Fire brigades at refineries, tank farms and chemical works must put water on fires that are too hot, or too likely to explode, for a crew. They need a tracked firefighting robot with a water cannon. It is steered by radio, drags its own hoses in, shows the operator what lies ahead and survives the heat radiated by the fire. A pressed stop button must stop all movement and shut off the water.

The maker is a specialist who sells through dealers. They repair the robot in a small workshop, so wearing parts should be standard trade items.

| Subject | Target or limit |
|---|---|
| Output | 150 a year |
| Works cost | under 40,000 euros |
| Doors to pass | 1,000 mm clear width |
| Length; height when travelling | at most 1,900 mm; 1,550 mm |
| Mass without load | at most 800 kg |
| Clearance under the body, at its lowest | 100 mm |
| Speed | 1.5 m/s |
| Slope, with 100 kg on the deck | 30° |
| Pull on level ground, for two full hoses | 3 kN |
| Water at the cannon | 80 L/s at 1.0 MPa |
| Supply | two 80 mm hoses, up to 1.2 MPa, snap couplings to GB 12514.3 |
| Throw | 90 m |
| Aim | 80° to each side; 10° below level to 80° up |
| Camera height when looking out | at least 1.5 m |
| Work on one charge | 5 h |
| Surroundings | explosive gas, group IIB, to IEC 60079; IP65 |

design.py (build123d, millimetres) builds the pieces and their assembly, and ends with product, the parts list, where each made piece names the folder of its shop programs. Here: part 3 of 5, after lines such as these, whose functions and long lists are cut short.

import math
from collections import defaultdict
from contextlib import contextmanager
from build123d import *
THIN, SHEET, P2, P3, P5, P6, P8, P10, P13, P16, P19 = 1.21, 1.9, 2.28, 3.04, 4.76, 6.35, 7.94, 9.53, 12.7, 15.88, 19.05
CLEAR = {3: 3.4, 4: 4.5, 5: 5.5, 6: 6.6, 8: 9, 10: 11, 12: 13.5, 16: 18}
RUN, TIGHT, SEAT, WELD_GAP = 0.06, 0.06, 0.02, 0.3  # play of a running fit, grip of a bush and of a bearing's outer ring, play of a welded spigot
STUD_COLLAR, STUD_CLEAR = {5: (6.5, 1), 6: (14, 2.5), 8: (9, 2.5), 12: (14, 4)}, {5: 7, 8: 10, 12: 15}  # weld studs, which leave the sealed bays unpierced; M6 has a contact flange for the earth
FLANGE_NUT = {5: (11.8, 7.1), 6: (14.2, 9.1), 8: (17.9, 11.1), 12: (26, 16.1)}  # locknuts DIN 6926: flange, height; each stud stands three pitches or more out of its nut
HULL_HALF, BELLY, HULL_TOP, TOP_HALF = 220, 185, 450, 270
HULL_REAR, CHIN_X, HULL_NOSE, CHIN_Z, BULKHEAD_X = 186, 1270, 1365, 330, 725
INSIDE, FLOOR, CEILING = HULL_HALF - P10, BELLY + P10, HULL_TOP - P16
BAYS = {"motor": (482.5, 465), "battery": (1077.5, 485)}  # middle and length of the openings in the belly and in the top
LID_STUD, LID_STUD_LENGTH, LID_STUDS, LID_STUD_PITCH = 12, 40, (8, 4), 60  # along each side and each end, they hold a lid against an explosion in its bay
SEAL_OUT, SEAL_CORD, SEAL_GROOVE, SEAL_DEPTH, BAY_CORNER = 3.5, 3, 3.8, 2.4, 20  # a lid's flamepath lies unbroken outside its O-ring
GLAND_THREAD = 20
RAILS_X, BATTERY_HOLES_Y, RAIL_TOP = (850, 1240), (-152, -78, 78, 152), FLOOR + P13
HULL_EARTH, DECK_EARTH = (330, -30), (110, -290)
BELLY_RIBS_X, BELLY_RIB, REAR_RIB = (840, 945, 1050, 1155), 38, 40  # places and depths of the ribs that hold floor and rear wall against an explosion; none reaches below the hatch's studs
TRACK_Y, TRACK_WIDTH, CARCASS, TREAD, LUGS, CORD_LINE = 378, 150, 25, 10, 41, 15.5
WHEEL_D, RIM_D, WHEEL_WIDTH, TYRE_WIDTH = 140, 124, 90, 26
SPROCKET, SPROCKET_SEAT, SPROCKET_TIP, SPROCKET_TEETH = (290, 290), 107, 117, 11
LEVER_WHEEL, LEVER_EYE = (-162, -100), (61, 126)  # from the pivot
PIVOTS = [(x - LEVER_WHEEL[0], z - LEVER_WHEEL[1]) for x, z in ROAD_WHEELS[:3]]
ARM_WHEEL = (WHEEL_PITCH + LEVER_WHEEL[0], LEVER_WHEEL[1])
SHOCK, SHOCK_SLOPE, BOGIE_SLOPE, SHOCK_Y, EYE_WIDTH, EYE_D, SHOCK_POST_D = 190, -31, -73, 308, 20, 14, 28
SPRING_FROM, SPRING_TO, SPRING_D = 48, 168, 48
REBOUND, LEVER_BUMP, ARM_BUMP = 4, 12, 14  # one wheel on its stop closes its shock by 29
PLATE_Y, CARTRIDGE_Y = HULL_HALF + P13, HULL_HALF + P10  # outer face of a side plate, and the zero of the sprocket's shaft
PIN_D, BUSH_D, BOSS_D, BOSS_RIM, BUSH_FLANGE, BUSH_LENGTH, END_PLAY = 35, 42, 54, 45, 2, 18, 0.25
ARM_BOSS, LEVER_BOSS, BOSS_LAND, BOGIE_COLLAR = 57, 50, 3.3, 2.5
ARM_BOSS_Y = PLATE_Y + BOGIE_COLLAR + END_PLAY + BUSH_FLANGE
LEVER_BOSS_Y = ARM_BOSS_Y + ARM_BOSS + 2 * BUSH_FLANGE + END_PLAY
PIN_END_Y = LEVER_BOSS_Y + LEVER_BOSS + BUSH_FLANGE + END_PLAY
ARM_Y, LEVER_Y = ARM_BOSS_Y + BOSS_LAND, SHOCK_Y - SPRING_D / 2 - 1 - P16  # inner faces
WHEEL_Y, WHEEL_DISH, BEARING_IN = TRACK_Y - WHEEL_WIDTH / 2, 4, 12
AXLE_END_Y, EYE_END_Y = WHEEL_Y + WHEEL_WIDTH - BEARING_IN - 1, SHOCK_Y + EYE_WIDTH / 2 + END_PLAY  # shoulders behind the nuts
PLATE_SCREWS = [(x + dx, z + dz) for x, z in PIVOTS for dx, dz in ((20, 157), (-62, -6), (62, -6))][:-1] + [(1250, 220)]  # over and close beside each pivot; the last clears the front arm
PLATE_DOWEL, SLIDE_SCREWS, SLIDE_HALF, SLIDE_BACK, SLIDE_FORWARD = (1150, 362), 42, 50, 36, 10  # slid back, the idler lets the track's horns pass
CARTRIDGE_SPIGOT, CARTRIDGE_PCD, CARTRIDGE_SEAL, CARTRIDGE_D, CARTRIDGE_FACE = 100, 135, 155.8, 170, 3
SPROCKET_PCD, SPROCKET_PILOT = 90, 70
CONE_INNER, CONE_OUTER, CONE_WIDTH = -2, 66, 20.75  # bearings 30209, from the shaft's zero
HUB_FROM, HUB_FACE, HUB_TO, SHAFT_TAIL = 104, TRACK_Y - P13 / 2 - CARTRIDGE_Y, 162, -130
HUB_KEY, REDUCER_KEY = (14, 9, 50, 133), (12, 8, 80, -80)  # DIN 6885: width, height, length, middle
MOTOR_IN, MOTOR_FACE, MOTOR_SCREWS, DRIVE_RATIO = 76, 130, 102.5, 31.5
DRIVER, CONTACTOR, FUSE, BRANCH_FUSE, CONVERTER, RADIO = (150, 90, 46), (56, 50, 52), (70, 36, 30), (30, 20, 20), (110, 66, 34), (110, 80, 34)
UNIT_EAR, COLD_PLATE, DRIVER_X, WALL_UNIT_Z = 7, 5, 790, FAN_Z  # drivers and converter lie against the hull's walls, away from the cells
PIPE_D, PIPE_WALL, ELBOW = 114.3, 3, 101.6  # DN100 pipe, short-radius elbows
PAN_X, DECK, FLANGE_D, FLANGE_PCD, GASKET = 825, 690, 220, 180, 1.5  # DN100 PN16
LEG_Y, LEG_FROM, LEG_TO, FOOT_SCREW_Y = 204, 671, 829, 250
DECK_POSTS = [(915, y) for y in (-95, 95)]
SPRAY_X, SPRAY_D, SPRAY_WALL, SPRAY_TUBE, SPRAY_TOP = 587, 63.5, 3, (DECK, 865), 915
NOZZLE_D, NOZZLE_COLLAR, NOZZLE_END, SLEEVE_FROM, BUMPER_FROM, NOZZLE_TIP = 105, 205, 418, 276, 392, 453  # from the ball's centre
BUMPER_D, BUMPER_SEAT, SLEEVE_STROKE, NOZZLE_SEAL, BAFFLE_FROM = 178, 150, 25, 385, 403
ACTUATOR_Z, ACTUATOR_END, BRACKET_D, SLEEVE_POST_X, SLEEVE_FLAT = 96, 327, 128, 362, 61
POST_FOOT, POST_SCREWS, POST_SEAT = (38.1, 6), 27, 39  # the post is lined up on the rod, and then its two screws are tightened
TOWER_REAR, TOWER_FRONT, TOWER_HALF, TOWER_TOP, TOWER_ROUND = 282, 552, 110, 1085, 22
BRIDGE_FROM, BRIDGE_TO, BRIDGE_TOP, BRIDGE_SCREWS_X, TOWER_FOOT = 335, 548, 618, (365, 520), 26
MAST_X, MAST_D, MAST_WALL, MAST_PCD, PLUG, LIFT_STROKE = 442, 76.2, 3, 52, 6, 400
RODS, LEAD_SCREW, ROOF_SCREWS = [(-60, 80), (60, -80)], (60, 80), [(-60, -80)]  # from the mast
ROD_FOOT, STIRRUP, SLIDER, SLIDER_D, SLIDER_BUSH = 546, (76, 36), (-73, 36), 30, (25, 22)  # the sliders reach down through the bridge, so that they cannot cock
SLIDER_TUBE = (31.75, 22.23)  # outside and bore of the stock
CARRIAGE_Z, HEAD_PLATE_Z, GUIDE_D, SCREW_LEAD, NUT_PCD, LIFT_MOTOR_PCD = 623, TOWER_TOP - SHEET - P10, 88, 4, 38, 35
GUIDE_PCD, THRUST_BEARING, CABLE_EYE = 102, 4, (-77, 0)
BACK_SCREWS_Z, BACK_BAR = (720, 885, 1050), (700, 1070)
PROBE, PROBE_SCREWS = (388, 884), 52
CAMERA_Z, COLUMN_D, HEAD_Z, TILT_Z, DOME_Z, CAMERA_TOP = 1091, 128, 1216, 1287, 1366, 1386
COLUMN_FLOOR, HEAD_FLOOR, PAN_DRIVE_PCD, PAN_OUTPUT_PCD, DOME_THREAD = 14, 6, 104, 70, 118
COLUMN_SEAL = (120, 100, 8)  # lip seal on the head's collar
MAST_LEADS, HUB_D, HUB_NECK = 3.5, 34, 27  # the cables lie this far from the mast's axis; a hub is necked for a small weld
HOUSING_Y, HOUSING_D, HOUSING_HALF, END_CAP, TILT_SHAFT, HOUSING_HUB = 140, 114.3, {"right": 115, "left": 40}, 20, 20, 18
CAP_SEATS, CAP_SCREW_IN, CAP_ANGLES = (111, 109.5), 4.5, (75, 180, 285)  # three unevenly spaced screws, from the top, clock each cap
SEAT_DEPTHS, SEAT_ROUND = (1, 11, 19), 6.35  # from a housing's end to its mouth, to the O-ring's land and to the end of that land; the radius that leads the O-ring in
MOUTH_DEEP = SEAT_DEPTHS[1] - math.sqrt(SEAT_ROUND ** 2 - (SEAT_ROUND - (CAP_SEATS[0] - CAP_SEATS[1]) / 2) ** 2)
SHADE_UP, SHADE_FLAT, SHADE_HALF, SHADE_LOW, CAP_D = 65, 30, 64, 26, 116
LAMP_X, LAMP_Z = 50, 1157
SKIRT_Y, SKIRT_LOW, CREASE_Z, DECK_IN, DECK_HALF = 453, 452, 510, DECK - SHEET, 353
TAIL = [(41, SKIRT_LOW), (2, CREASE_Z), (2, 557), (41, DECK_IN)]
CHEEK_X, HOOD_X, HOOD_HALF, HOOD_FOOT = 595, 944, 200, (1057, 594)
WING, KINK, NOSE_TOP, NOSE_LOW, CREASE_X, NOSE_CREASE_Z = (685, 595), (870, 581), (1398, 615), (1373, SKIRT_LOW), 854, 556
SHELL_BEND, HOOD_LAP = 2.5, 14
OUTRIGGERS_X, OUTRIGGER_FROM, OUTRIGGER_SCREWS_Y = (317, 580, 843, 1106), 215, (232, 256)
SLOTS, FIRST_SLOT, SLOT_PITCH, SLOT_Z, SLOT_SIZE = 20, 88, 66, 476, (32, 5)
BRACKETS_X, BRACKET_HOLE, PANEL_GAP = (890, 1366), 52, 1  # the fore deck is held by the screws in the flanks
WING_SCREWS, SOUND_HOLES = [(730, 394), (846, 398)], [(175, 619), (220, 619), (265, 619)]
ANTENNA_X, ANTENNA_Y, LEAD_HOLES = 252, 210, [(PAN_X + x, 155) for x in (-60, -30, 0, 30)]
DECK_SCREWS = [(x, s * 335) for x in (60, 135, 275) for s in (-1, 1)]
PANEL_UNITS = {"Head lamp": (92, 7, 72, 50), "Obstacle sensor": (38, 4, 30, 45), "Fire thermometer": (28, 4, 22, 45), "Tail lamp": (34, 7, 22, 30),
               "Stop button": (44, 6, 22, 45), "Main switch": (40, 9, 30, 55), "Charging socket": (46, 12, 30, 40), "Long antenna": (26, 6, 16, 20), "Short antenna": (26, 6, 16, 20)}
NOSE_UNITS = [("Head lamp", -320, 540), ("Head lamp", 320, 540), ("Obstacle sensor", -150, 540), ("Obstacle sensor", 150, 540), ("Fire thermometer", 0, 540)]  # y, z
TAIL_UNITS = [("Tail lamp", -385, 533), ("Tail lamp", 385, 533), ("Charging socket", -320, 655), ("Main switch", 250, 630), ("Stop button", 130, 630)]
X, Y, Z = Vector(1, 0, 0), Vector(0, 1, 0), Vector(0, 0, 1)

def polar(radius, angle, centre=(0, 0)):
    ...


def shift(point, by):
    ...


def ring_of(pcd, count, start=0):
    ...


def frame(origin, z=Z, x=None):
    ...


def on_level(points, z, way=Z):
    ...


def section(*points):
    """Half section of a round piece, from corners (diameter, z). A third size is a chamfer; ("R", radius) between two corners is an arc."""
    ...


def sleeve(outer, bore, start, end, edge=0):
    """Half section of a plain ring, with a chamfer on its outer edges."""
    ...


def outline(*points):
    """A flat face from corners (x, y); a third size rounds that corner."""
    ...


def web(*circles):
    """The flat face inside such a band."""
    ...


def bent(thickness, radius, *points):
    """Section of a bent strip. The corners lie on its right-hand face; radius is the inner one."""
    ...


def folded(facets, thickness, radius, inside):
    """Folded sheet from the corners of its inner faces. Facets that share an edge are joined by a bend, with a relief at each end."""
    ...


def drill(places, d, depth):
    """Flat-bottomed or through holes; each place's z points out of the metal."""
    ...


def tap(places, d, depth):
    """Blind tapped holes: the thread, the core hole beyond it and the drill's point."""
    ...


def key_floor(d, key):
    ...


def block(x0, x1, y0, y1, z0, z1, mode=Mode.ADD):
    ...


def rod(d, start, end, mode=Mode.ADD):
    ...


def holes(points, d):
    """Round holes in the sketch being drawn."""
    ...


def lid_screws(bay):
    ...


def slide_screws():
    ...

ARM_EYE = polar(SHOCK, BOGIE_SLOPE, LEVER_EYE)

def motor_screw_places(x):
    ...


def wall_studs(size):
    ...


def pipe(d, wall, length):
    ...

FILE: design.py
def make_baffle():  # the gap of 2150 mm2 between its cone and the body's passes 80 L/s with 1 MPa at the monitor's flange
    with BuildPart() as part:
        revolve(section((12, 0), (40, 0), (86, 20), (86, 24, 1), (12, 24)), Axis.Z)
    return part.part


def post_screws(height=0):
    return [frame((SLEEVE_FLAT + height, s * POST_SCREWS / 2, SLEEVE_POST_X), X) for s in (-1, 1)]


def make_nozzle_sleeve():
    with BuildPart() as part:
        revolve(section((NOZZLE_D, SLEEVE_FROM + 3), (NOZZLE_D + 2.2, SLEEVE_FROM), (115, SLEEVE_FROM, 1), (115, 318), (129, 325), (129, 376), (BUMPER_D - 16, BUMPER_FROM - 4), (BUMPER_D - 16, BUMPER_FROM), (BUMPER_SEAT, BUMPER_FROM),
                        (BUMPER_SEAT, NOZZLE_TIP - 6, 1), (140, NOZZLE_TIP - 6), (NOZZLE_D, NOZZLE_TIP - 18)), Axis.Z)
        drill([frame((BUMPER_D / 2, 0, SLEEVE_POST_X), X)], POST_SEAT, BUMPER_D / 2 - SLEEVE_FLAT)
        drill(post_screws(), 5, 14)
    return part.part


def make_bumper():
    length = NOZZLE_TIP - BUMPER_FROM
    with BuildPart() as part:
        revolve(section((BUMPER_SEAT + 0.1, 0), (BUMPER_D - 16, 0), (BUMPER_D, 10), (BUMPER_D, length, 3), (BUMPER_SEAT + 0.1, length)), Axis.Z)
        with BuildSketch(Plane.XY.offset(length)):  # fog teeth
            with PolarLocations(82, 24):
                Rectangle(22, 9)
        extrude(amount=-6, mode=Mode.SUBTRACT)
    return part.part


def make_actuator_bracket():
    with BuildPart() as part:
        with BuildSketch():
            Circle(BRACKET_D / 2)
            add(web(((40, 0), 24), ((ACTUATOR_Z, 0), 21)))
            holes([(0, 0)], NOZZLE_D + 0.2)
            holes([(ACTUATOR_Z, 0)], 20.4)
        extrude(amount=P13)
        drill([frame((-BRACKET_D / 2, 0, P13 / 2), -X)], 6, 14)
    return part.part


def sleeve_post_blank():
    (foot, thick), top = POST_FOOT, ACTUATOR_Z - SLEEVE_FLAT + 12
    with BuildPart() as part:
        revolve(section((0, 0), (foot, 0, 0.5), (foot, thick, 0.5), (P16 + 2, thick), ("R", -1), (P16, thick + 1), (P16, top, 1), (0, top)), Axis.Z)
    return part.part


def make_sleeve_post():
    with BuildPart() as part:
        add(sleeve_post_blank())
        drill([frame((P16 / 2, 0, ACTUATOR_Z - SLEEVE_FLAT), X)], 8.2, P16)
        drill(on_level(ring_of(POST_SCREWS, 2, 90), POST_FOOT[1]), CLEAR[5], POST_FOOT[1])
    return part.part


def make_actuator():
    seat = NOZZLE_COLLAR + P13
    with BuildPart() as part:
        revolve(section((0, 183), (20, 183, 1), (20, seat), (52, seat, 4), (52, ACTUATOR_END, 6), (16.1, ACTUATOR_END), (16.1, 250), (0, 250)), Axis.Z)
        extrude(Pos(0, 0, 226) * outline((15, -19), (39, -19, 8), (39, 19, 8), (15, 19)), amount=84)  # its motor
    return part.part


def make_actuator_rod():
    seat = SLEEVE_POST_X - P16 / 2
    with BuildPart() as part:
        revolve(section((0, 280), (16, 280), (16, seat), (8, seat), (8, seat + 27, 0.6), (0, seat + 27)), Axis.Z)
    return part.part


# ======================================================================== Tower and lift
TOWER_LOW, MAST_LOW = BRIDGE_TOP + SHELL_BEND + SHEET, CARRIAGE_Z + P19
TOWER_SCREWS = [(x, s * (TOWER_HALF + 16)) for x in BRIDGE_SCREWS_X for s in (-1, 1)]
MAST_LENGTH, BAR_Y = CAMERA_Z - MAST_LOW - 2 * PLUG, TOWER_HALF - SHEET - P13 / 2


def at_mast(points):
    return [shift(p, (MAST_X, 0)) for p in points]


def make_tower_bridge():
    under = BRIDGE_TOP - P8
    with BuildPart() as part:
        hat = bent(P8, 12, (-TOP_HALF, HULL_TOP), (-LEG_Y, HULL_TOP), (-LEG_Y, under), (LEG_Y, under), (LEG_Y, HULL_TOP), (TOP_HALF, HULL_TOP))
        extrude(Plane.YZ.offset(BRIDGE_FROM) * hat, amount=BRIDGE_TO - BRIDGE_FROM, dir=X)
        drill(on_level([(x, s * FOOT_SCREW_Y) for x in BRIDGE_SCREWS_X for s in (-1, 1)], HULL_TOP + P8), CLEAR[12], P8)
        drill(on_level(at_mast(RODS), BRIDGE_TOP), SLIDER_D + 4, P8)
        drill(on_level(at_mast([LEAD_SCREW]), BRIDGE_TOP), CLEAR[8], P8)
        drill(on_level(at_mast([shift(LEAD_SCREW, p) for p in ring_of(LIFT_MOTOR_PCD, 4, 45)]), BRIDGE_TOP), CLEAR[4], P8)
        drill(on_level(TOWER_SCREWS, BRIDGE_TOP), 6, P8)
    return part.part


def make_stirrup():  # holds the foot of a guide rod
    half, top = STIRRUP[0] / 2 + P6, BRIDGE_TOP - P8 - ROD_FOOT
    with BuildPart() as part:
        extrude(Plane.XZ * bent(P6, 8, (-half, top), (-half, -P6), (half, -P6), (half, top)), amount=STIRRUP[1] / 2, both=True)
        drill([Location()], CLEAR[8], P6)
    return part.part


def make_tower_roof():
    with BuildPart() as part:
        extrude(Plane.XZ * bent(SHEET, TOWER_ROUND - SHEET, (TOWER_FRONT, TOWER_LOW), (TOWER_FRONT, TOWER_TOP), (TOWER_REAR, TOWER_TOP)), amount=TOWER_HALF - SHEET, both=True)
        drill(on_level([(MAST_X, 0)], TOWER_TOP), GUIDE_D + 0.5, SHEET)
        drill(on_level(at_mast(RODS + ROOF_SCREWS), TOWER_TOP), CLEAR[8], SHEET)
        drill(on_level(at_mast(ring_of(GUIDE_PCD, 4)), TOWER_TOP), CLEAR[4], SHEET)
    return part.part


def make_tower_back():  # comes off for the lift and its cables; drawn in (y, z)
    half, low, high = TOWER_HALF - SHEET - 0.5, DECK + 1, TOWER_TOP - SHEET - 0.5
    with BuildPart() as part:
        with BuildSketch():
            add(outline((-half, low), (half, low), (half, high), (-half, high)))
            holes([(s * BAR_Y, z) for s in (-1, 1) for z in BACK_SCREWS_Z], CLEAR[5])
        extrude(amount=SHEET)
    return part.part


def bar_holes():
    return [frame((-P13 / 2, 0, z), -X) for z in BACK_SCREWS_Z]


def make_tower_bar():
    with BuildPart() as part:
        block(-P13 / 2, P13 / 2, -P13 / 2, P13 / 2, *BACK_BAR)
        drill(bar_holes(), 5, P13)
    return part.part


def tower_side(probe):
    inner = TOWER_HALF - SHEET
    with BuildPart() as part:
        wall = outline((TOWER_REAR, TOWER_LOW), (TOWER_FRONT, TOWER_LOW), (TOWER_FRONT, TOWER_TOP, TOWER_ROUND), (TOWER_REAR, TOWER_TOP))
        extrude(Plane.XZ.offset(inner) * wall, amount=SHEET, dir=-Y)
        foot = bent(SHEET, SHELL_BEND, (-TOWER_HALF - TOWER_FOOT, BRIDGE_TOP), (-inner, BRIDGE_TOP), (-inner, TOWER_LOW + 10))
        extrude(Plane.YZ.offset(BRIDGE_FROM + 10) * foot, amount=BRIDGE_TO - BRIDGE_FROM - 20, dir=X)
        drill(on_level([p for p in TOWER_SCREWS if p[1] < 0], BRIDGE_TOP + SHEET), CLEAR[6], SHEET)
        if probe:
            drill([frame((PROBE[0], -TOWER_HALF, PROBE[1] + s * PROBE_SCREWS / 2), -Y) for s in (-1, 1)], CLEAR[4], SHEET)
            drill([frame((PROBE[0], -TOWER_HALF, PROBE[1]), -Y)], 10, SHEET)
    return part.part


def make_right_tower_side():
    return tower_side(True)


def make_left_tower_side():
    with BuildPart() as part:
        add(tower_side(False).mirror(Plane.XZ))
    return part.part


def make_gas_probe():
    with BuildPart() as part:
        with BuildSketch():
            RectangleRounded(26, 66, 4)
        extrude(amount=3)
        with BuildSketch():
            RectangleRounded(22, 40, 5)
        extrude(amount=38)
        for z in (18, 24, 30):  # sampling slits
            block(-11, 11, -20, -14, z, z + 3, Mode.SUBTRACT)
        drill(on_level([(0, s * PROBE_SCREWS / 2) for s in (-1, 1)], 3), CLEAR[4], 3)
    return part.part


def make_guide_rod():
    length = HEAD_PLATE_Z - ROD_FOOT
    with BuildPart() as part:
        rod(P19, (0, 0, 0), (0, 0, length))
        tap([Pos(0, 0, length), frame((0, 0, 0), -Z)], 8, 16)
    return part.part


def make_head_plate():
    with BuildPart() as part:
        with BuildSketch():
            RectangleRounded(174, 200, 10)
            holes([(0, 0)], GUIDE_D)
            holes(ring_of(GUIDE_PCD, 4), 4)
            holes([CABLE_EYE], 6)
            holes(RODS, CLEAR[8])
            holes(ROOF_SCREWS, 8)
            holes([LEAD_SCREW], 10)
        extrude(amount=P10)
    return part.part


def make_mast_guide():  # the O-ring in its groove wipes and seals the mast
    bore, end = MAST_D + 0.6, MAST_LOW + LIFT_STROKE - TOWER_TOP  # the carriage stops against its end
    with BuildPart() as part:
        revolve(section((bore, end, 1), (GUIDE_D - 0.2, end, 1), (GUIDE_D - 0.2, 0), (116, 0), (116, 4, 1), (bore, 4, 0.5), (bore, -3), (MAST_D + 6, -3), (MAST_D + 6, -7.6), (bore, -7.6)), Axis.Z)
        with Locations(*on_level(ring_of(GUIDE_PCD, 4), 4)):
            CounterSinkHole(CLEAR[4] / 2, 2.24 * 4 / 2, depth=4, counter_sink_angle=90)
    return part.part


def make_screw_eye():
    with BuildPart() as part:
        revolve(section((0, -9), (6, -9, 0.6), (6, 0), (12, 0), (12, 3), (0, 3)), Axis.Z)
        with Locations(frame((0, 0, 13), Y)):
            Torus(10.5, 2.5)
    return part.part


def make_motor_spacer():  # takes the lift motor's pilot
    with BuildPart() as part:
        with BuildSketch():
            Circle(25)
            holes([(0, 0)], 25.3)
            holes(ring_of(LIFT_MOTOR_PCD, 4, 45), CLEAR[4])
        extrude(amount=P2)
    return part.part


def make_carriage():
    with BuildPart() as part:
        with BuildSketch():
            add(web((RODS[0], 26), (LEAD_SCREW, 26), (RODS[1], 26), ((0, 0), 44)))
            holes(RODS, SLIDER_D)
            holes([LEAD_SCREW], 24.4)
            holes([shift(LEAD_SCREW, p) for p in ring_of(NUT_PCD, 4, 45)], 5)
            holes(ring_of(MAST_PCD, 4, 45), CLEAR[6])
            add(web(((-60, 0), 8), ((0, 0), 8)), mode=Mode.SUBTRACT)  # way for the cable into the mast
        extrude(amount=P19)
    return part.part


def make_slider():  # with a bush in each end
    (low, high), (seat, length), (outer, bore) = SLIDER, SLIDER_BUSH, SLIDER_TUBE
    with BuildPart() as part:
        revolve(section((seat, low, 0.4), (SLIDER_D - 0.4, low, 0.5), (SLIDER_D - 0.4, -1), (SLIDER_D + TIGHT, 0), (SLIDER_D + TIGHT, P19), (outer, P19), (outer, high, 0.5), (seat, high, 0.4),
                        (seat, high - length), (bore, high - length), (bore, low + length), (seat, low + length)), Axis.Z)
    return part.part


def make_carriage_bush():
    outer, length = SLIDER_BUSH
    with BuildPart() as part:
        revolve(section((P19 + 0.12, 0, 0.4), (outer + TIGHT, 0, 0.6), (outer + TIGHT, length, 0.6), (P19 + 0.12, length, 0.4)), Axis.Z)
    return part.part


def make_mast():
    return pipe(MAST_D, MAST_WALL, MAST_LENGTH)


def make_mast_plug():
    spigot = MAST_D - 2 * MAST_WALL - WELD_GAP
    with BuildPart() as part:
        revolve(section((30, -10, 1), (spigot, -10, 0.5), (spigot, 0), (MAST_D - 0.4, 0), (MAST_D - 0.4, PLUG, 1), (30, PLUG, 1)), Axis.Z)
        drill(on_level(ring_of(MAST_PCD, 4, 45), PLUG), 6, PLUG + 10)
    return part.part


def flat_shaft(start, end, mode=Mode.ADD):
    """An 8 mm motor shaft with its flat."""
    add(Solid.make_cylinder(4, end - start, Plane((0, 0, start))) - Solid.make_box(2, 10, end - start, Plane((3, -5, start))), mode=mode)

def make_lead_screw():
    top = HEAD_PLATE_Z - BRIDGE_TOP
    with BuildPart() as part:
        revolve(section((0, THRUST_BEARING), (16, THRUST_BEARING), (16, top - 1), (10 - RUN, top - 1), (10 - RUN, top + 8, 0.5), (0, top + 8)), Axis.Z)
        flat_shaft(THRUST_BEARING, THRUST_BEARING + 17, Mode.SUBTRACT)
    return part.part


def make_lead_nut():
    with BuildPart() as part:
        revolve(section((16.1, -P19), (24, -P19), (24, 0), (48, 0), (48, 8), (16.1, 8)), Axis.Z)
        drill(on_level(ring_of(NUT_PCD, 4, 45), 8), CLEAR[5], 8)
    return part.part


def make_lift_motor():
    with BuildPart() as part:
        revolve(section((0, -115), (42, -115, 2), (42, 0), (24.9, 0), (24.9, 2), (12.1, 2), (12.1, -30), (0, -30)), Axis.Z)
        drill(on_level(ring_of(LIFT_MOTOR_PCD, 4, 45), 0), 4, 10)
    return part.part


def make_lift_motor_shaft():
    with BuildPart() as part:
        rod(12, (0, 0, -29.9), (0, 0, 1.9))
        rod(8, (0, 0, 0), (0, 0, 13))
        flat_shaft(13, 29)
    return part.part


# ======================================================================== Camera head
TILT_SET_SCREW, HUB_SET_SCREW, SHADE_SEAT = frame((-19, 0, 24), -X), frame((HUB_D / 2, 0, HOUSING_HUB - 7), X), frame((CAP_D / 2, 0, END_CAP / 2), X)
TILT_CABLE, MODULE_SCREWS, SHAFT_HALF = 38, [(0, -33), (0, 33)], HOUSING_Y - HOUSING_D / 2
TILT_BUSH, TILT_SEALS, LAMP_SEAL, FLAT_AT, FLAT_WIDTH = 23, (-79, -59, 59, 79), 69, 9, 9.525
TILT_FLATS = [(-1, TILT_SET_SCREW.position.Z)] + [(1, s * (SHAFT_HALF - HUB_SET_SCREW.position.Z)) for s in (-1, 1)]  # side and place of each set screw's flat


def column_blank():
    height, (seat, _, width) = HEAD_Z - CAMERA_Z - 1, COLUMN_SEAL
    with BuildPart() as part:
        revolve(section((0, 0), (COLUMN_D + 6, 0, 1), (COLUMN_D + 6, 8), (COLUMN_D, 11), (COLUMN_D, height, 1), (seat, height, 0.5), (seat, height - width - 1),
                        (seat - 1.4, height - width - 1), (seat - 1.4, COLUMN_FLOOR), (0, COLUMN_FLOOR)), Axis.Z)
    return part.part


def make_camera_column():
    with BuildPart() as part:
        add(column_blank())
        drill([Pos(0, 0, COLUMN_FLOOR)], GLAND_THREAD, COLUMN_FLOOR)
        with Locations(*on_level(ring_of(MAST_PCD, 4, 45), COLUMN_FLOOR)):
            CounterSinkHole(CLEAR[6] / 2, 2.24 * 6 / 2, counter_sink_angle=90)
        tap(on_level(ring_of(PAN_DRIVE_PCD, 4), COLUMN_FLOOR), 5, 8)
    return part.part


def make_camera_pan_drive():
    with BuildPart() as part:
        revolve(section((36.1, 0), (118, 0), (118, 6), (88, 6), (88, 97.5), (36.1, 97.5)), Axis.Z)
        drill(on_level(ring_of(PAN_DRIVE_PCD, 4), 6), CLEAR[5], 6)
    return part.part


def make_camera_pan_output():
    top = HEAD_Z - CAMERA_Z - COLUMN_FLOOR
    with BuildPart() as part:
        revolve(section((24, 2), (36, 2), (36, 97.6), (84, 97.6), (84, top), (24, top)), Axis.Z)
        drill(on_level(ring_of(PAN_OUTPUT_PCD, 4, 45), top), 5, 11)
    return part.part


def make_camera_head():
    height, room, collar = DOME_Z - HEAD_Z, COLUMN_D - 13, COLUMN_SEAL[1]
    with BuildPart() as part:
        revolve(section((36, 0, 1), (84.1, 0), (84.1, -12, 0.5), (collar - 2, -12), (collar, -9), (collar, 0), (COLUMN_D, 0, 1), (COLUMN_D, height, 0.5),
                        (DOME_THREAD + 1.8, height), (DOME_THREAD + 0.4, height - 2), (DOME_THREAD + 0.4, height - 5.5), (DOME_THREAD, height - 5.5),
                        (DOME_THREAD, height - 15), (DOME_THREAD + 1, height - 15), (DOME_THREAD + 1, height - 18), (room, height - 18), (room, HEAD_FLOOR), (36, HEAD_FLOOR, 1)), Axis.Z)
        drill(on_level(ring_of(PAN_OUTPUT_PCD, 4, 45), HEAD_FLOOR), CLEAR[5], HEAD_FLOOR)
        drill([frame((0, s * COLUMN_D / 2, TILT_Z - HEAD_Z), Y * s) for s in (-1, 1)], TILT_BUSH, 10)
    return part.part


def make_camera_dome():  # M118 x 1.5
    with BuildPart() as part:
        revolve(section((108, -14), (DOME_THREAD, -14, 1), (DOME_THREAD, -5.5), (115.2, -5.5), (115.2, -2.5), (DOME_THREAD, -2.5), (DOME_THREAD, 0),
                        (COLUMN_D, 0), (COLUMN_D, 6), ("R", 155), (0, CAMERA_TOP - DOME_Z), (0, 5), (108, 5)), Axis.Z)
    return part.part


def make_camera_tilt_drive():
    axis = TILT_Z - HEAD_Z - HEAD_FLOOR
    with BuildPart() as part:
        rod(88, (0, 0, 0), (0, 0, 5))
        extrude(Plane.XZ * outline((-40, 0), (40, 0), (40, axis + 42, 25), (-40, axis + 42, 25)), amount=18, both=True)
        block(-13, 13, -20, 20, 0, 34, Mode.SUBTRACT)  # way for the cables
        rod(32.1, (0, -20, axis), (0, 20, axis), Mode.SUBTRACT)
        drill(on_level(ring_of(PAN_OUTPUT_PCD, 4, 45), 5), CLEAR[5], 5)
    return part.part


def make_camera_tilt_output():
    with BuildPart() as part:
        revolve(section((TILT_SHAFT, -22), (38, -22), (38, -18.1), (32, -18.1), (32, 18.1), (38, 18.1), (38, 29), (TILT_SHAFT, 29)), Axis.Z)
        drill([TILT_SET_SCREW], 5, 10)
    return part.part


def seal_grooves(stations):
    """Grooves for O-rings 17.5 x 1.5 in a 20 mm shaft."""
    for z in stations:
        revolve(sleeve(TILT_SHAFT + 2, TILT_SHAFT - 2.4, z - 1.05, z + 1.05), Axis.Z, mode=Mode.SUBTRACT)


def set_screw_flat(side, z):
    block(*sorted((side * FLAT_AT, side * TILT_SHAFT)), -10, 10, z - FLAT_WIDTH / 2, z + FLAT_WIDTH / 2, Mode.SUBTRACT)


def make_tilt_shaft():  # hollow for the cables
    with BuildPart() as part:
        revolve(sleeve(TILT_SHAFT - RUN, 12, -SHAFT_HALF, SHAFT_HALF, 0.6), Axis.Z)
        seal_grooves(TILT_SEALS)
        for side, z in TILT_FLATS:
            set_screw_flat(side, z)
        drill([frame((TILT_SHAFT / 2, 0, s * TILT_CABLE), X) for s in (-1, 1)], 10, TILT_SHAFT / 2)
    return part.part


def make_cable_bush():  # lines a cable's hole in the tilt shaft
    with BuildPart() as part:
        revolve(section((6, -6), (9.9, -6), (9.9, 0), (13, 0), (13, 1.5), (6, 1.5, 0.8)), Axis.Z)
    return part.part


def make_housing_hub(stock=0):
    bore = TILT_SHAFT - 2 * stock
    with BuildPart() as part:
        revolve(section((14, -5, 1), (25 - WELD_GAP, -5, 0.5), (25 - WELD_GAP, 0), (HUB_NECK, 0), (HUB_NECK, 2), (HUB_D, 6), (HUB_D, HOUSING_HUB, 1), (bore, HOUSING_HUB, 0.5 + stock), (bore, 0), (14, 0)), Axis.Z)
        drill([HUB_SET_SCREW], 6, 10)
    return part.part


def housing_ports(lamp):
    return [frame((HOUSING_D / 2, 0, 0), X)] + [frame((0, -HOUSING_D / 2, LAMP_X), -Y)] * lamp


def cap_screws(d, z, top=0):
    return [frame((*polar(d / 2, top + angle), z), polar(1, top + angle)) for angle in CAP_ANGLES]


def housing_screws(label):
    return [seat for s in (-1, 1) for seat in cap_screws(HOUSING_D, s * (HOUSING_HALF[label] - CAP_SCREW_IN), 90 if label == "right" else -90)]


def housing(label):  # bored after its hubs are welded on; stepped at both ends, so that the O-ring passes the screw holes untouched
    half, (mouth, land) = HOUSING_HALF[label], CAP_SEATS
    (first, second, last), flare = SEAT_DEPTHS, 2 * math.tan(math.radians(30))
    end = [(HOUSING_D - 2 * PIPE_WALL, half - last), (land, half - last), (land, half - second), ("R", -SEAT_ROUND), (mouth, half - MOUTH_DEEP), (mouth, half - first),
           (mouth + first * flare, half), (HOUSING_D, half)]
    with BuildPart() as part:
        revolve(section(*[(d, z if d == "R" else -z) for d, z in end], *end[::-1]), Axis.Z)
        drill(housing_ports(label == "right"), 25, 8)
        drill(housing_screws(label), CLEAR[4], PIPE_WALL)
    return part.part


def make_right_housing():
    return housing("right")


def make_left_housing():  # short, for the thermal camera
    return housing("left")


def cap_taps():
    return cap_screws(CAP_SEATS[0] - 0.1, -CAP_SCREW_IN)


def end_cap(*inside):
    mouth, land = (d - 0.1 for d in CAP_SEATS)
    with BuildPart() as part:
        revolve(section((land, -18, 0.6), (land, -15.6), (106.3, -15.6), (106.3, -13), (land, -13), (land, -9.5), (mouth, -8.5), (mouth, 0), (CAP_D, 0, 0.5), (CAP_D, END_CAP, 2), *inside), Axis.Z)
        tap([SHADE_SEAT], 4, 9)
        tap(cap_taps(), 4, 7.5)
    return part.part


def make_housing_bezel():
    return end_cap((72, END_CAP, 3), (72, 12), (82, 12), (82, -18))


def make_housing_cap():
    with BuildPart() as part:
        add(end_cap((0, END_CAP), (0, 9), (84, 9), (84, -18)))
        tap([frame((*p, 9), -Z) for p in MODULE_SCREWS], 4, 6)
    return part.part


def make_window():
    with BuildPart() as part:
        rod(81.8, (0, 0, 0), (0, 0, 8))
    return part.part


def camera_module(label):
    length = 2 * HOUSING_HALF[label] + 5
    with BuildPart() as part:
        rod(80, (0, 0, 0), (0, 0, 3))
        block(-25, 25, -25, 25, 0, 0.5 * length)
        revolve(section((0, 10), (40, 10), (40, length - 30), (52, length - 22), (52, length), (42, length), (0, length - 5)), Axis.Z)
        drill(on_level(MODULE_SCREWS, 3), CLEAR[4], 3)
    return part.part


def shade_screws(label):
    return [(s * (HOUSING_HALF[label] + END_CAP / 2), 0) for s in (-1, 1)]


def sunshade(label):
    rear, front = -HOUSING_HALF[label] - END_CAP - 1, HOUSING_HALF[label] + END_CAP + 8
    top = [(rear, -SHADE_FLAT, SHADE_UP), (front, -SHADE_FLAT, SHADE_UP), (front, SHADE_FLAT, SHADE_UP), (rear, SHADE_FLAT, SHADE_UP)]
    slopes = [[(rear, s * SHADE_FLAT, SHADE_UP), (front, s * SHADE_FLAT, SHADE_UP), (front - 21, s * SHADE_HALF, SHADE_LOW), (rear - 4, s * SHADE_HALF, SHADE_LOW)] for s in (-1, 1)]
    with BuildPart() as part:
        add(folded([top, *slopes], THIN, 2, (0, 0, 0)))
        drill(on_level(shade_screws(label), SHADE_UP + THIN), CLEAR[4], THIN)
    return part.part


def make_right_sunshade():
    return sunshade("right")


def make_left_sunshade():
    return sunshade("left")


def make_camera_lamp():
    stem = TILT_Z - LAMP_Z - HOUSING_D / 2
    with BuildPart() as part:
        revolve(frame((0, 0, 0), X, Z) * section((0, -39), (70, -39, 4), (70, 33, 2), (56, 33), (56, 30), (0, 30)), Axis.X)
        rod(TILT_SHAFT - RUN, (0, 0, 0), (0, 0, stem))
        seal_grooves([LAMP_SEAL])
        set_screw_flat(1, stem - HUB_SET_SCREW.position.Z)
    return part.part


# ======================================================================== Shell: flat facets, drawn on the left side (+y) and mirrored
def through(a, b, c):
    return Plane(Vector(a), z_dir=(Vector(b) - Vector(a)).cross(Vector(c) - Vector(a)))


def edge_on(a, b):
    """The plane that a side view shows as the line from a to b; its normal points to the left of that line."""
    return through((a[0], 0, a[1]), (b[0], 0, b[1]), (a[0], 1, a[1]))


def spot(plane, point):
    """The place on a plane that lies at (x, z)."""
    level = Vector(point[0], 0, point[1])
    return level + Y * ((plane.origin - level).dot(plane.z_dir) / plane.z_dir.Y)


def corner(a, b, c):
    parts = [q.z_dir.cross(r.z_dir) * p.origin.dot(p.z_dir) for p, q, r in ((a, b, c), (b, c, a), (c, a, b))]
    return (parts[0] + parts[1] + parts[2]) / a.z_dir.dot(b.z_dir.cross(c.z_dir))


def sided(points, side):
    return [Vector(p.X, side * p.Y, p.Z) for p in points]


def across(*points):
    """A facet that spans the robot, from its left-hand corners."""
    return [*points, *sided(points[::-1], -1)]


def outside(plane, y, z):
    """A place on the outer face of a cross panel."""
    level, face = Vector(0, y, z), plane.offset(SHEET)
    return frame(level + X * ((face.origin - level).dot(face.z_dir) / face.z_dir.X), face.z_dir, Y)


HEART = (700, 0, 300)  # a point on the inner side of all the shell's facets
SKIRT = through((0, SKIRT_Y, 0), (0, SKIRT_Y, 1), (1, SKIRT_Y, 0))
FLANK = through((0, SKIRT_Y, CREASE_Z), (0, DECK_HALF, DECK_IN), (1, SKIRT_Y, CREASE_Z))
FORE_FLANK = through((CREASE_X, SKIRT_Y, CREASE_Z), spot(FLANK, KINK), (NOSE_TOP[0], SKIRT_Y, NOSE_CREASE_Z))
CHEEK = through((CHEEK_X, DECK_HALF, DECK_IN), (HOOD_X, HOOD_HALF, DECK_IN), spot(FLANK, WING))
WING_TOP, FORE_TOP, NOSE, HOOD = edge_on(WING, KINK), edge_on(KINK, NOSE_TOP), edge_on(NOSE_TOP, NOSE_LOW), edge_on((HOOD_X, DECK_IN), HOOD_FOOT)
TAIL_PLANES = [edge_on(a, b) for a, b in zip(TAIL, TAIL[1:])]
TAIL_CORNERS = [spot(SKIRT, TAIL[0])] + [spot(FLANK, p) for p in TAIL[1:]]
CHEEK_TOP, HOOD_TOP, CREASE = spot(FLANK, (CHEEK_X, DECK_IN)), Vector(HOOD_X, HOOD_HALF, DECK_IN), Vector(CREASE_X, SKIRT_Y, CREASE_Z)
CHEEK_FOOT = [corner(CHEEK, HOOD, FORE_TOP.offset(SHEET)), corner(CHEEK, WING_TOP.offset(SHEET), FORE_TOP.offset(SHEET)), corner(CHEEK, WING_TOP.offset(SHEET), FLANK)]
NOSE_CORNERS = [spot(FORE_FLANK, NOSE_TOP), corner(NOSE, FORE_FLANK, SKIRT), spot(SKIRT, NOSE_LOW)]
FORE_EDGE = (NOSE_CORNERS[0] - spot(FLANK, KINK)).normalized()
FORE_INWARD = FORE_EDGE.cross(FORE_TOP.z_dir)
BRACKET_ANGLE = 180 - FORE_TOP.z_dir.get_angle(FORE_FLANK.z_dir)
BRACKET_SCREW = frame(polar(BRACKET_HOLE, BRACKET_ANGLE), Vector(polar(1, BRACKET_ANGLE + 90)), Z)
NOSE_PLACES = [(name, outside(NOSE, y, z)) for name, y, z in NOSE_UNITS]
TAIL_PLACES = [(name, outside(TAIL_PLANES[1 if z < TAIL[2][1] else 2], y, z)) for name, y, z in TAIL_UNITS]
TAIL_PLACES += [(name, Pos(ANTENNA_X, s * ANTENNA_Y, DECK)) for name, s in (("Long antenna", 1), ("Short antenna", -1))]


def flank_places(plane, points, side):
    face = plane.offset(SHEET)
    return [frame(*sided([spot(face, p), face.z_dir], side)) for p in points]


def bracket_places(side):
    """On the edge between fore deck and flank, with x pointing inward along the fore deck and y down."""
    kink = spot(FLANK, KINK)
    inward, down = sided([FORE_INWARD, -FORE_TOP.z_dir], side)
    return [frame(*sided([kink + FORE_EDGE * ((x - kink.X) / FORE_EDGE.X)], side), inward.cross(down), inward) for x in BRACKETS_X]


def make_deck_bracket():
    with BuildPart() as part:
        extrude(bent(P3, 3.5, polar(BRACKET_HOLE + 11, BRACKET_ANGLE), (0, 0), (40, 0)), amount=12, both=True)
        drill([BRACKET_SCREW], CLEAR[8], P3)
    return part.part


def wing_places():
    face = WING_TOP.offset(SHEET)
    return [frame(corner(face, Plane.YZ.offset(x), Plane.XZ.offset(s * y)), face.z_dir) for x, y in WING_SCREWS for s in (-1, 1)]


def panel_holes(units):
    for name, place in units:
        drill([place], PANEL_UNITS[name][2] + 0.5, SHEET)


def make_deck():
    facets = [across(a, b) for a, b in zip(TAIL_CORNERS, TAIL_CORNERS[1:])] + [across(TAIL_CORNERS[3], CHEEK_TOP, HOOD_TOP), across(HOOD_TOP, CHEEK_FOOT[0])]
    with BuildPart() as part:
        add(folded(facets, SHEET, SHELL_BEND, HEART))
        block(TOWER_REAR - 1, TOWER_FRONT + 1, -TOWER_HALF - 1, TOWER_HALF + 1, DECK_IN, DECK, Mode.SUBTRACT)
        drill(on_level([(SPRAY_X, 0)], DECK), SPRAY_D + 8, SHEET)
        drill(on_level([(PAN_X, 0)], DECK), FLANGE_D + 2, SHEET)
        drill(on_level(DECK_POSTS, DECK), CLEAR[6], SHEET)
        drill(on_level(LEAD_HOLES, DECK), 14, SHEET)
        drill(on_level(DECK_SCREWS, DECK), CLEAR[5], SHEET)
        panel_holes(TAIL_PLACES)
    return part.part


def make_fore_deck():  # draws out forward, which opens the way to the battery lid
    wing, kink, *nose = (p - Y * PANEL_GAP for p in (spot(FLANK, WING), spot(FLANK, KINK), *NOSE_CORNERS))
    lap = Y * -HOOD_LAP
    inner_kink, inner_front = spot(CHEEK, KINK) + lap, corner(CHEEK, HOOD.offset(-HOOD_LAP), FORE_TOP) + lap
    wings = [sided([wing, kink, inner_kink, wing + lap], s) for s in (1, -1)]
    with BuildPart() as part:
        add(folded([across(inner_front, inner_kink, kink, nose[0]), across(*nose), *wings], SHEET, SHELL_BEND, HEART))
        panel_holes(NOSE_PLACES)
        drill(wing_places(), CLEAR[5], SHEET)
    return part.part


def flank(side):
    rear = [*TAIL_CORNERS[1:], CHEEK_TOP, spot(FLANK, WING), spot(FLANK, KINK), CREASE]
    front = [CREASE, spot(FLANK, KINK), *NOSE_CORNERS[:2]]
    with BuildPart() as part:
        add(folded([sided(rear, side), sided(front, side)], SHEET, SHELL_BEND, HEART))
        drill(flank_places(FLANK, SOUND_HOLES, side), 6, SHEET)
        drill([place * BRACKET_SCREW * Pos(0, 0, SHEET) for place in bracket_places(side)], CLEAR[8], SHEET)
    return part.part


def make_left_flank():
    return flank(1)


def make_right_flank():
    return flank(-1)


def cheek(side):
    with BuildPart() as part:
        extrude(Face(Wire.make_polygon(sided([CHEEK_TOP, HOOD_TOP, *CHEEK_FOOT], side))), amount=SHEET, dir=sided([CHEEK.z_dir], side)[0])
    return part.part


def make_left_cheek():
    return cheek(1)


def make_right_cheek():
    return cheek(-1)


def make_skirt():
    with BuildPart() as part:
        with BuildSketch():
            add(outline(*[(p.X, p.Z) for p in (*TAIL_CORNERS[:2], CREASE, *NOSE_CORNERS[1:])]))
            with Locations(*[(FIRST_SLOT + k * SLOT_PITCH, SLOT_Z) for k in range(SLOTS)]):
                SlotOverall(*SLOT_SIZE, mode=Mode.SUBTRACT)
            holes([(x, HULL_TOP + P19 / 2) for x in OUTRIGGERS_X], CLEAR[6])
        extrude(amount=SHEET)
    return part.part


def make_outrigger():
    with BuildPart() as part:
        block(-P19 / 2, P19 / 2, OUTRIGGER_FROM, SKIRT_Y, 0, P19)
        drill(on_level([(0, y) for y in OUTRIGGER_SCREWS_Y], P19), CLEAR[8], P19)
        tap([frame((0, SKIRT_Y, P19 / 2), Y)], 6, 16)
    return part.part


def panel_unit(name):
    bezel, height, thread, length = PANEL_UNITS[name]
    with BuildPart() as part:
        revolve(section((0, -length), (thread, -length, 1), (thread, 0), (bezel, 0), (bezel, height, 2), (0, height)), Axis.Z)
        if name == "Stop button":
            revolve(section((0, height), (22, height), (22, 18), (40, 18), (40, 24), ("R", 40), (0, 30)), Axis.Z)
        elif name == "Main switch":
            block(-16, 16, -4, 4, height, height + 12)
        elif "antenna" in name:
            top = 700 if name == "Long antenna" else 98
            revolve(section((0, height), (12, height), (8, 14), (8 if top < 100 else 7, top, 2), (0, top)), Axis.Z)
        else:
            drill([Pos(0, 0, height)], bezel - 12, 1.5)  # lens or cap
    return part.part


# ======================================================================== Standard parts
KEY_SIZE = {"ISO4762": {3: 2.5, 4: 3, 5: 4, 6: 5, 8: 6, 10: 8, 12: 10}, "ISO7380": {4: 2.5, 5: 3, 6: 4, 8: 5}}
SPANNER = {5: 8, 6: 10, 8: 13, 10: 16, 12: 18, 16: 24, 20: 30}
SCREW_KINDS = {"ISO4762": "Cap screw", "ISO7380": "Button screw", "ISO4017": "Bolt", "ISO10642": "Countersunk screw", "ISO4026": "Set screw", "ROD": "Stud"}


def hexagon(across_flats, z):
    return Pos(0, 0, z) * outline(*ring_of(across_flats / math.cos(math.pi / 6), 6))


def make_screw(standard, d, length):
    with BuildPart() as part:
        revolve(section((0, -length), (d, -length, 0.1 * d if d < 8 else 0.6), (d, 0), (0, 0)), Axis.Z)
        if standard == "ISO4762":
            head = {3: 5.5, 4: 7, 5: 8.5, 6: 10, 8: 13, 10: 16, 12: 18}[d]
            revolve(section((0, 0), (head, 0), (head, d, 0.1 * d), (0, d)), Axis.Z)
            extrude(hexagon(KEY_SIZE[standard][d], d), amount=-0.55 * d, mode=Mode.SUBTRACT)
        elif standard == "ISO7380":
            head = {4: 7.6, 5: 9.5, 6: 10.5, 8: 14}[d]
            revolve(section((0, 0), (head, 0), (head, 0.08 * d), ("R", 0.62 * head), (0.8 * d, 0.55 * d), (0, 0.55 * d)), Axis.Z)
            extrude(hexagon(KEY_SIZE[standard][d], 0.55 * d), amount=-0.35 * d, mode=Mode.SUBTRACT)
        elif standard == "ISO4017":
            extrude(hexagon(SPANNER[d], 0), amount=0.625 * d)
        elif standard == "ISO10642":
            revolve(section((0, -0.62 * d), (d, -0.62 * d), (2.24 * d, 0), (0, 0)), Axis.Z)
            extrude(hexagon(0.6 * d, 0), amount=-0.4 * d, mode=Mode.SUBTRACT)
        elif standard == "ISO4026":
            extrude(hexagon(d / 2, 0), amount=-0.5 * d, mode=Mode.SUBTRACT)
    return part.part


def make_nut(d, across_flats, height, insert=0):
    with BuildPart() as part:
        extrude(hexagon(across_flats, 0), amount=height)
        if insert:
            revolve(section((0, height), (0.94 * across_flats, height), (0.8 * across_flats, height + insert), (0, height + insert)), Axis.Z)
        drill([Pos(0, 0, height + insert)], d, height + insert)
    return part.part


def flange_nut(d):
    flange, height = FLANGE_NUT[d]
    with BuildPart() as part:
        add(make_nut(d, SPANNER[d], 0.78 * height, 0.22 * height))
        revolve(section((d, 0), (flange, 0), (flange, 0.15 * d), (d, 0.3 * d)), Axis.Z)
    return part.part


def weld_stud(d, length):  # its end is melted into the plate
    collar, height = STUD_COLLAR[d]
    with BuildPart() as part:
        revolve(section((0, -0.02), (collar, -0.02), (collar, height, 0.4), (d, height), (d, length, 0.6), (0, length)), Axis.Z)
    return part.part


def make_grease_nipple():  # DIN 71412 A
    with BuildPart() as part:
        extrude(hexagon(7, 0), amount=3)
        revolve(section((0, -5), (6, -5, 0.6), (6, 3), (4.8, 6), (6.5, 7.5), (4, 10), (0, 10)), Axis.Z)
    return part.part


def make_ring(outer, bore, height):
    """Washers, spacers, dowels, seals and the rings of bearings."""
    with BuildPart() as part:
        revolve(sleeve(outer, bore, 0, height), Axis.Z)
    return part.part


def make_o_ring(bore, cord):
    with BuildPart() as part:
        Torus((bore + cord) / 2, cord / 2)
    return part.part


def circlip(outer, groove, thickness):  # DIN 471
    with BuildPart() as part:
        revolve(sleeve(outer, groove, 0, thickness), Axis.Z)
        block(-outer, 0, -3, 3, 0, thickness, Mode.SUBTRACT)
    return part.part


# ======================================================================== Layout: where each copy sits, what it moves with, and when it goes in
places, bodies, standard_parts = defaultdict(list), defaultdict(list, hull=[]), {}
joins, joints, stops, loops, couples, springs, drives, benches = [], [], [], [], [], [], [], [[]]


def put(piece, place, body="hull"):
    places[piece].append(place)
    bodies[body].append(f"{piece}-{len(places[piece])}")
    return bodies[body][-1]


def placed(piece, shape):
    return [place * shape for place in places[piece]]


def plain(vector):
    return [round(v, 4) for v in Vector(vector)]


def axis_of(place):
    return place.z_axis.direction


def fit(copies, way=Z, travel=300, **words):
    """One step of assembly."""
    moves = words if "path" in words or "in_place" in words else {"from": plain(way), "travel": round(travel, 1), **words}
    benches[-1].append({"put": [copies] if isinstance(copies, str) else list(copies), **(moves if benches[-1] else {})})
    return copies


@contextmanager
def aside(name, way=Z, travel=300, **words):
    """What is built on the bench first, and goes in as one."""
    benches.append([])
    yield
    steps = benches.pop()
    benches[-1].append({"group": name, "steps": steps})
    fit("@" + name, way, travel, **words)


def join(kind, copy, *others):
    joins.extend([copy, other, kind] for other in others)


def screws(standard, d, length, seats, body="hull", travel=None, then=None):
    name = f"{SCREW_KINDS[standard]} M{d}x{length}"
    standard_parts[name] = f"{standard} M{d}x{length}"
    batches = defaultdict(list)
    for seat in seats:
        batches[tuple(plain(axis_of(seat)))].append(put(name, seat, body))
    for way, batch in batches.items():
        fit(batch, way, travel or length + 2, **({"path": [plain(Vector(way) * (length + 2)), plain(then)]} if then else {}))
    return [copy for batch in batches.values() for copy in batch]


def nuts(piece, seats, body="hull", travel=20, then=None):
    """Copies that go on along their own axes, one at a time."""
    return [fit(put(piece, seat, body), axis_of(seat), travel, **({"path": [plain(axis_of(seat) * travel), plain(then)]} if then else {})) for seat in seats]


def studs(plate, d, length, seats):
    join("weld", plate, *fit([put(f"Weld stud M{d}x{length}", seat) for seat in seats], axis_of(seats[0]), 10))


def flange_nuts(d, seats, **words):
    fit([put(f"Flange nut M{d}", seat) for seat in seats], axis_of(seats[0]), 26, **words)


def earth(seat):
    """The earth wire's lug, which points along the seat's x, and its nut, on a stud of their own."""
    fit(put("Cable lug", seat * Pos(0, 0, STUD_COLLAR[6][1])), axis_of(seat), 15)
    flange_nuts(6, [seat * Pos(0, 0, STUD_COLLAR[6][1] + 1)])


def joint(name, kind, on, at, axis, span=None, **words):
    joints.append({"name": name, "type": kind, "on": on, "moves": name, "at": plain(at), "axis": plain(axis), **({"range": list(span)} if span else {}), **words})
    return name


def drive(name, fixed, moving, rated, peak, speed, brake=True):
    drives.append({"joint": name, "by": [fixed, moving], "rated": rated, "peak": peak, "speed": speed, "brake": brake})


def bearing(size, place, inner_body, outer_body, way, travel=30):
    return fit([put(f"Bearing {size} inner", place, inner_body), put(f"Bearing {size} outer", place, outer_body)], way, travel)


def outward(side, point, y):
    """A round piece at (x, z), with its axis pointing out of that side."""
    return frame((point[0], side * y, point[1]), Y * side, X)


def upright(side, y, thickness, point=(0, 0)):
    """A plate that is drawn in (x, z), with its inner face at y."""
    return frame((point[0], y + thickness if side > 0 else -y, point[1]), -Y, X)


def crosswise(x, z=0, y=0):
    """A plate that is drawn in (y, z), with its rear face at x."""
    return frame((x, y, z), X, Y)


def pattern(place, points, z=0):
    return [place * Pos(*p, z) for p in points]


TURNED_OVER = Rot(180, 0, 0)
SIDES = (("right", -1), ("left", 1))
HATCH, LID = Pos(BAYS["motor"][0], 0, BELLY) * TURNED_OVER, Pos(BAYS["battery"][0], 0, HULL_TOP)
EARTH_SEATS = [frame((*HULL_EARTH, HULL_TOP), Z, -X), frame((*DECK_EARTH, DECK_IN), -Z, X)]
WALL_UNITS = [*[("Motor driver", DRIVER, frame((DRIVER_X, s * INSIDE, WALL_UNIT_Z), Y * -s, Z)) for _, s in SIDES], ("Converter", CONVERTER, crosswise(BULKHEAD_X + P10, WALL_UNIT_Z))]


def build_hull():
    tub = fit(put("Hull tub", Location()))
    sides = [fit(put("Hull side", upright(s, INSIDE, P10)), Y * s, 30) for _, s in SIDES]
    bulkhead = fit(put("Bulkhead", crosswise(BULKHEAD_X + P10 - P13)))
    join("weld", tub, *sides, bulkhead, *fit([put("Floor rail", Pos(x, 0, FLOOR)) for x in RAILS_X]))
    join("weld", bulkhead, *sides)
    rear_rib = fit(put("Rear rib", upright(1, -P16 / 2, P16, (HULL_REAR + P10, FLOOR))), X, 20)
    belly_ribs = fit([put("Belly rib", crosswise(x - P16 / 2, BELLY)) for x in BELLY_RIBS_X], -Z, 20)
    join("weld", tub, rear_rib, *belly_ribs)
    for copy in sides:
        join("weld", copy, *belly_ribs)
    for wall, (_, size, place) in zip([*sides, bulkhead], WALL_UNITS):
        studs(wall, 5, 16, pattern(place, wall_studs(size)))
    top = fit(put("Hull top", Pos(0, 0, CEILING)), Z, 30)
    join("weld", top, tub, bulkhead, rear_rib, *sides)
    studs(tub, LID_STUD, LID_STUD_LENGTH, pattern(HATCH, lid_screws("motor")))
    studs(top, LID_STUD, LID_STUD_LENGTH, pattern(LID, lid_screws("battery")))
    studs(top, 6, 16, EARTH_SEATS[:1])
    for copy, (_, s) in zip(sides, SIDES):
        studs(copy, 12, 35, [outward(s, p, HULL_HALF) for p in PLATE_SCREWS])
        studs(copy, 12, 50, [outward(s, p, HULL_HALF) for p in slide_screws()])
        join("weld", copy, fit(put("Dowel", outward(s, PLATE_DOWEL, INSIDE + 3.5)), Y * s, 25))  # the weld fills the hole behind it, flush with the bay's wall


def build_arm(name, side, pivot_at, front):
    """A lever or the front arm: welded, bored, bushed, and slid on its pin."""
    way, plate_y, boss_y, length = Y * side, *((ARM_Y, ARM_BOSS_Y, ARM_BOSS) if front else (LEVER_Y, LEVER_BOSS_Y, LEVER_BOSS))
    kind, wheel_at, eye = ("Arm", ARM_WHEEL, ARM_EYE) if front else ("Lever", LEVER_WHEEL, LEVER_EYE)
    with aside(name, way, 130):
        plate = fit(put("Front arm" if front else "Lever", upright(side, plate_y, P16, pivot_at), name))
        hub = fit(put(f"{kind} boss", outward(side, pivot_at, boss_y), name), way, 65)
        stubs = [fit(put(f"{kind} {stub}", outward(side, shift(pivot_at, p), plate_y + P16), name), way, 20) for stub, p in (("axle", wheel_at), ("pin", eye))]
        join("weld", plate, hub, *stubs)
        for seat in (outward(side, pivot_at, boss_y) * TURNED_OVER, outward(side, pivot_at, boss_y + length)):
            join("press", hub, fit(put("Pivot bush", seat, name), axis_of(seat), 55))
        gap = BUSH_FLANGE + END_PLAY
        inner = ("Bogie seal", boss_y - gap + END_PLAY / 2) if pivot_at == PIVOTS[2] and not front else ("Pivot seal", boss_y - gap / 2)
        for (seal, y), towards in [(inner, -way)] + [(("Pivot seal", PIN_END_Y - gap / 2), way)] * (not front):
            fit(put(seal, outward(side, pivot_at, y), name), towards, 45)
    joint(name, "hinge", "hull", (pivot_at[0], side * plate_y, pivot_at[1]), -Y if front else Y, (-REBOUND, ARM_BUMP if front else LEVER_BUMP))
    return plate


def build_shock(name, side, lever, pivot_at, slope, anchor, kind):
    top = shift(pivot_at, LEVER_EYE)
    place = frame((top[0], side * SHOCK_Y, top[1]), X.rotate(Axis.Y, -slope), Y)
    along = lambda z: plain((place * Pos(0, 0, z)).position)
    tube, rod_body = joint(name + " eye", "hinge", lever, along(0), Y), joint(name, "slide", name + " eye", along(0), -axis_of(place))
    buffer = [put("Shock buffer", place, rod_body)] if kind == "Shock" else []
    parts = fit([put(f"{kind} body", place, tube), put(f"{kind} rod", place, rod_body), put(f"{kind} spring", place * Pos(0, 0, SPRING_FROM), tube), *buffer], Y * side, 50)
    loops.append({"between": [rod_body, anchor], "at": along(SHOCK), "axis": plain(Y)})
    springs.append({"copy": parts[2], "from": [tube, along(SPRING_FROM)], "to": [rod_body, along(SPRING_TO)]})
    for point, body in ((top, lever), (polar(SHOCK, slope, top), anchor)):
        nuts("Washer M10", [outward(side, point, EYE_END_Y)], body)
        nuts("Locknut M10", [outward(side, point, EYE_END_Y + 2)], body)


def build_wheel(name, side, point, carrier):
    place, way = outward(side, point, WHEEL_Y), Y * side
    with aside(name, way, 130):
        hub = fit(put("Wheel hub", place, name))
        tyres = [fit(put("Tyre", place * Pos(0, 0, z), name), way * s, 30) for z, s in ((0, -1), (WHEEL_WIDTH - TYRE_WIDTH, 1))]
        join("glue", hub, *tyres)
        join("press", hub, bearing("6205", place * Pos(0, 0, BEARING_IN), carrier, name, -way)[1])
        fit(put("Wheel spacer", place * Pos(0, 0, BEARING_IN + 15), carrier), way, 70)
        join("press", hub, bearing("6205", place * Pos(0, 0, WHEEL_WIDTH - BEARING_IN - 15), carrier, name, way)[1])
    nuts("Locknut M20", [place * Pos(0, 0, WHEEL_WIDTH - BEARING_IN)], carrier, 30)
    join("press", hub, fit(put("Hub cap", place * Pos(0, 0, WHEEL_WIDTH - WHEEL_DISH), name), way, 30))
    joint(name, "hinge", carrier, place.position, Y)
    return tyres[0]

def build_drive(label, side):
    way, name = Y * side, f"{label} track"
    inner, outer = outward(side, SPROCKET, INSIDE), outward(side, SPROCKET, CARTRIDGE_Y)
    joint(name, "hinge", "hull", (SPROCKET[0], side * TRACK_Y, SPROCKET[1]), Y)
    rotor = joint(f"{label} rotor", "hinge", "hull", (inner * Pos(0, 0, -MOTOR_IN)).position, X)
    with aside(f"{label} drive", path=[plain(way * -56), [46, 0, 0], [0, 0, -230]]):
        reducer = fit([put("Reducer", inner), put("Reducer output", inner, name), put("Reducer input", inner, rotor)])
        motor = fit([put("Drive motor", inner), put("Motor rotor", inner, rotor)], X, 70)
        screws("ISO4762", 8, 30, [inner * p for p in motor_screw_places(MOTOR_FACE + 14)])
    couples.append({"follows": rotor, "drive": name, "ratio": DRIVE_RATIO * side, "between": [reducer[2], reducer[1]], "unit": True})
    drive(name, *motor, 283, 585, 720)
    keyed = lambda d, key: outer * frame((key_floor(d, key), 0, key[3]), X, Z)
    with aside(f"{label} cartridge", way, 160):
        cartridge = fit(put("Cartridge", outer))
        with aside(f"{label} shaft", way, 240):
            shaft = fit(put("Drive shaft", outer, name))
            cones = [bearing("30209", outer * Pos(0, 0, CONE_OUTER), name, "hull", -way, 225)]
        join("press", cartridge, cones[0][1], fit(put("Shaft seal", outer * Pos(0, 0, 90)), way, 80))
        cones.append(bearing("30209", outer * Pos(0, 0, CONE_INNER), name, "hull", -way, 155))
        join("press", cartridge, cones[1][1])
        join("press", shaft, cones[0][0], cones[1][0])
        fit(put("Shaft nut", outer * Pos(0, 0, CONE_INNER - 13), name), -way, 135)
        fit(put("Cartridge seal", outer * Pos(0, 0, SEAL_DEPTH / 2 - P10)), -way, 15)
        fit(put("Reducer key", keyed(40, REDUCER_KEY), name), X, 15)
    fit([put("Bonded seal", place) for place in pattern(outer, ring_of(CARTRIDGE_PCD, 6), CARTRIDGE_FACE)], way, 10)
    screws("ISO4762", 10, 40, pattern(outer, ring_of(CARTRIDGE_PCD, 6), CARTRIDGE_FACE + 1.5))
    fit(put("Hub key", keyed(45, HUB_KEY), name), X, 15)
    fit(put("Sprocket hub", outer, name), way, 70)
    sprocket = fit(put("Sprocket", upright(side, TRACK_Y - P13 / 2, P13, SPROCKET), name), way, 40)
    screws("ISO4762", 10, 25, pattern(outer, ring_of(SPROCKET_PCD, 6), TRACK_Y + P13 / 2 - CARTRIDGE_Y), name)
    fit(put("End washer", outer * Pos(0, 0, HUB_TO), name), way, 15)
    screws("ISO4017", 12, 25, [outer * Pos(0, 0, HUB_TO + P6)], name)
    return sprocket
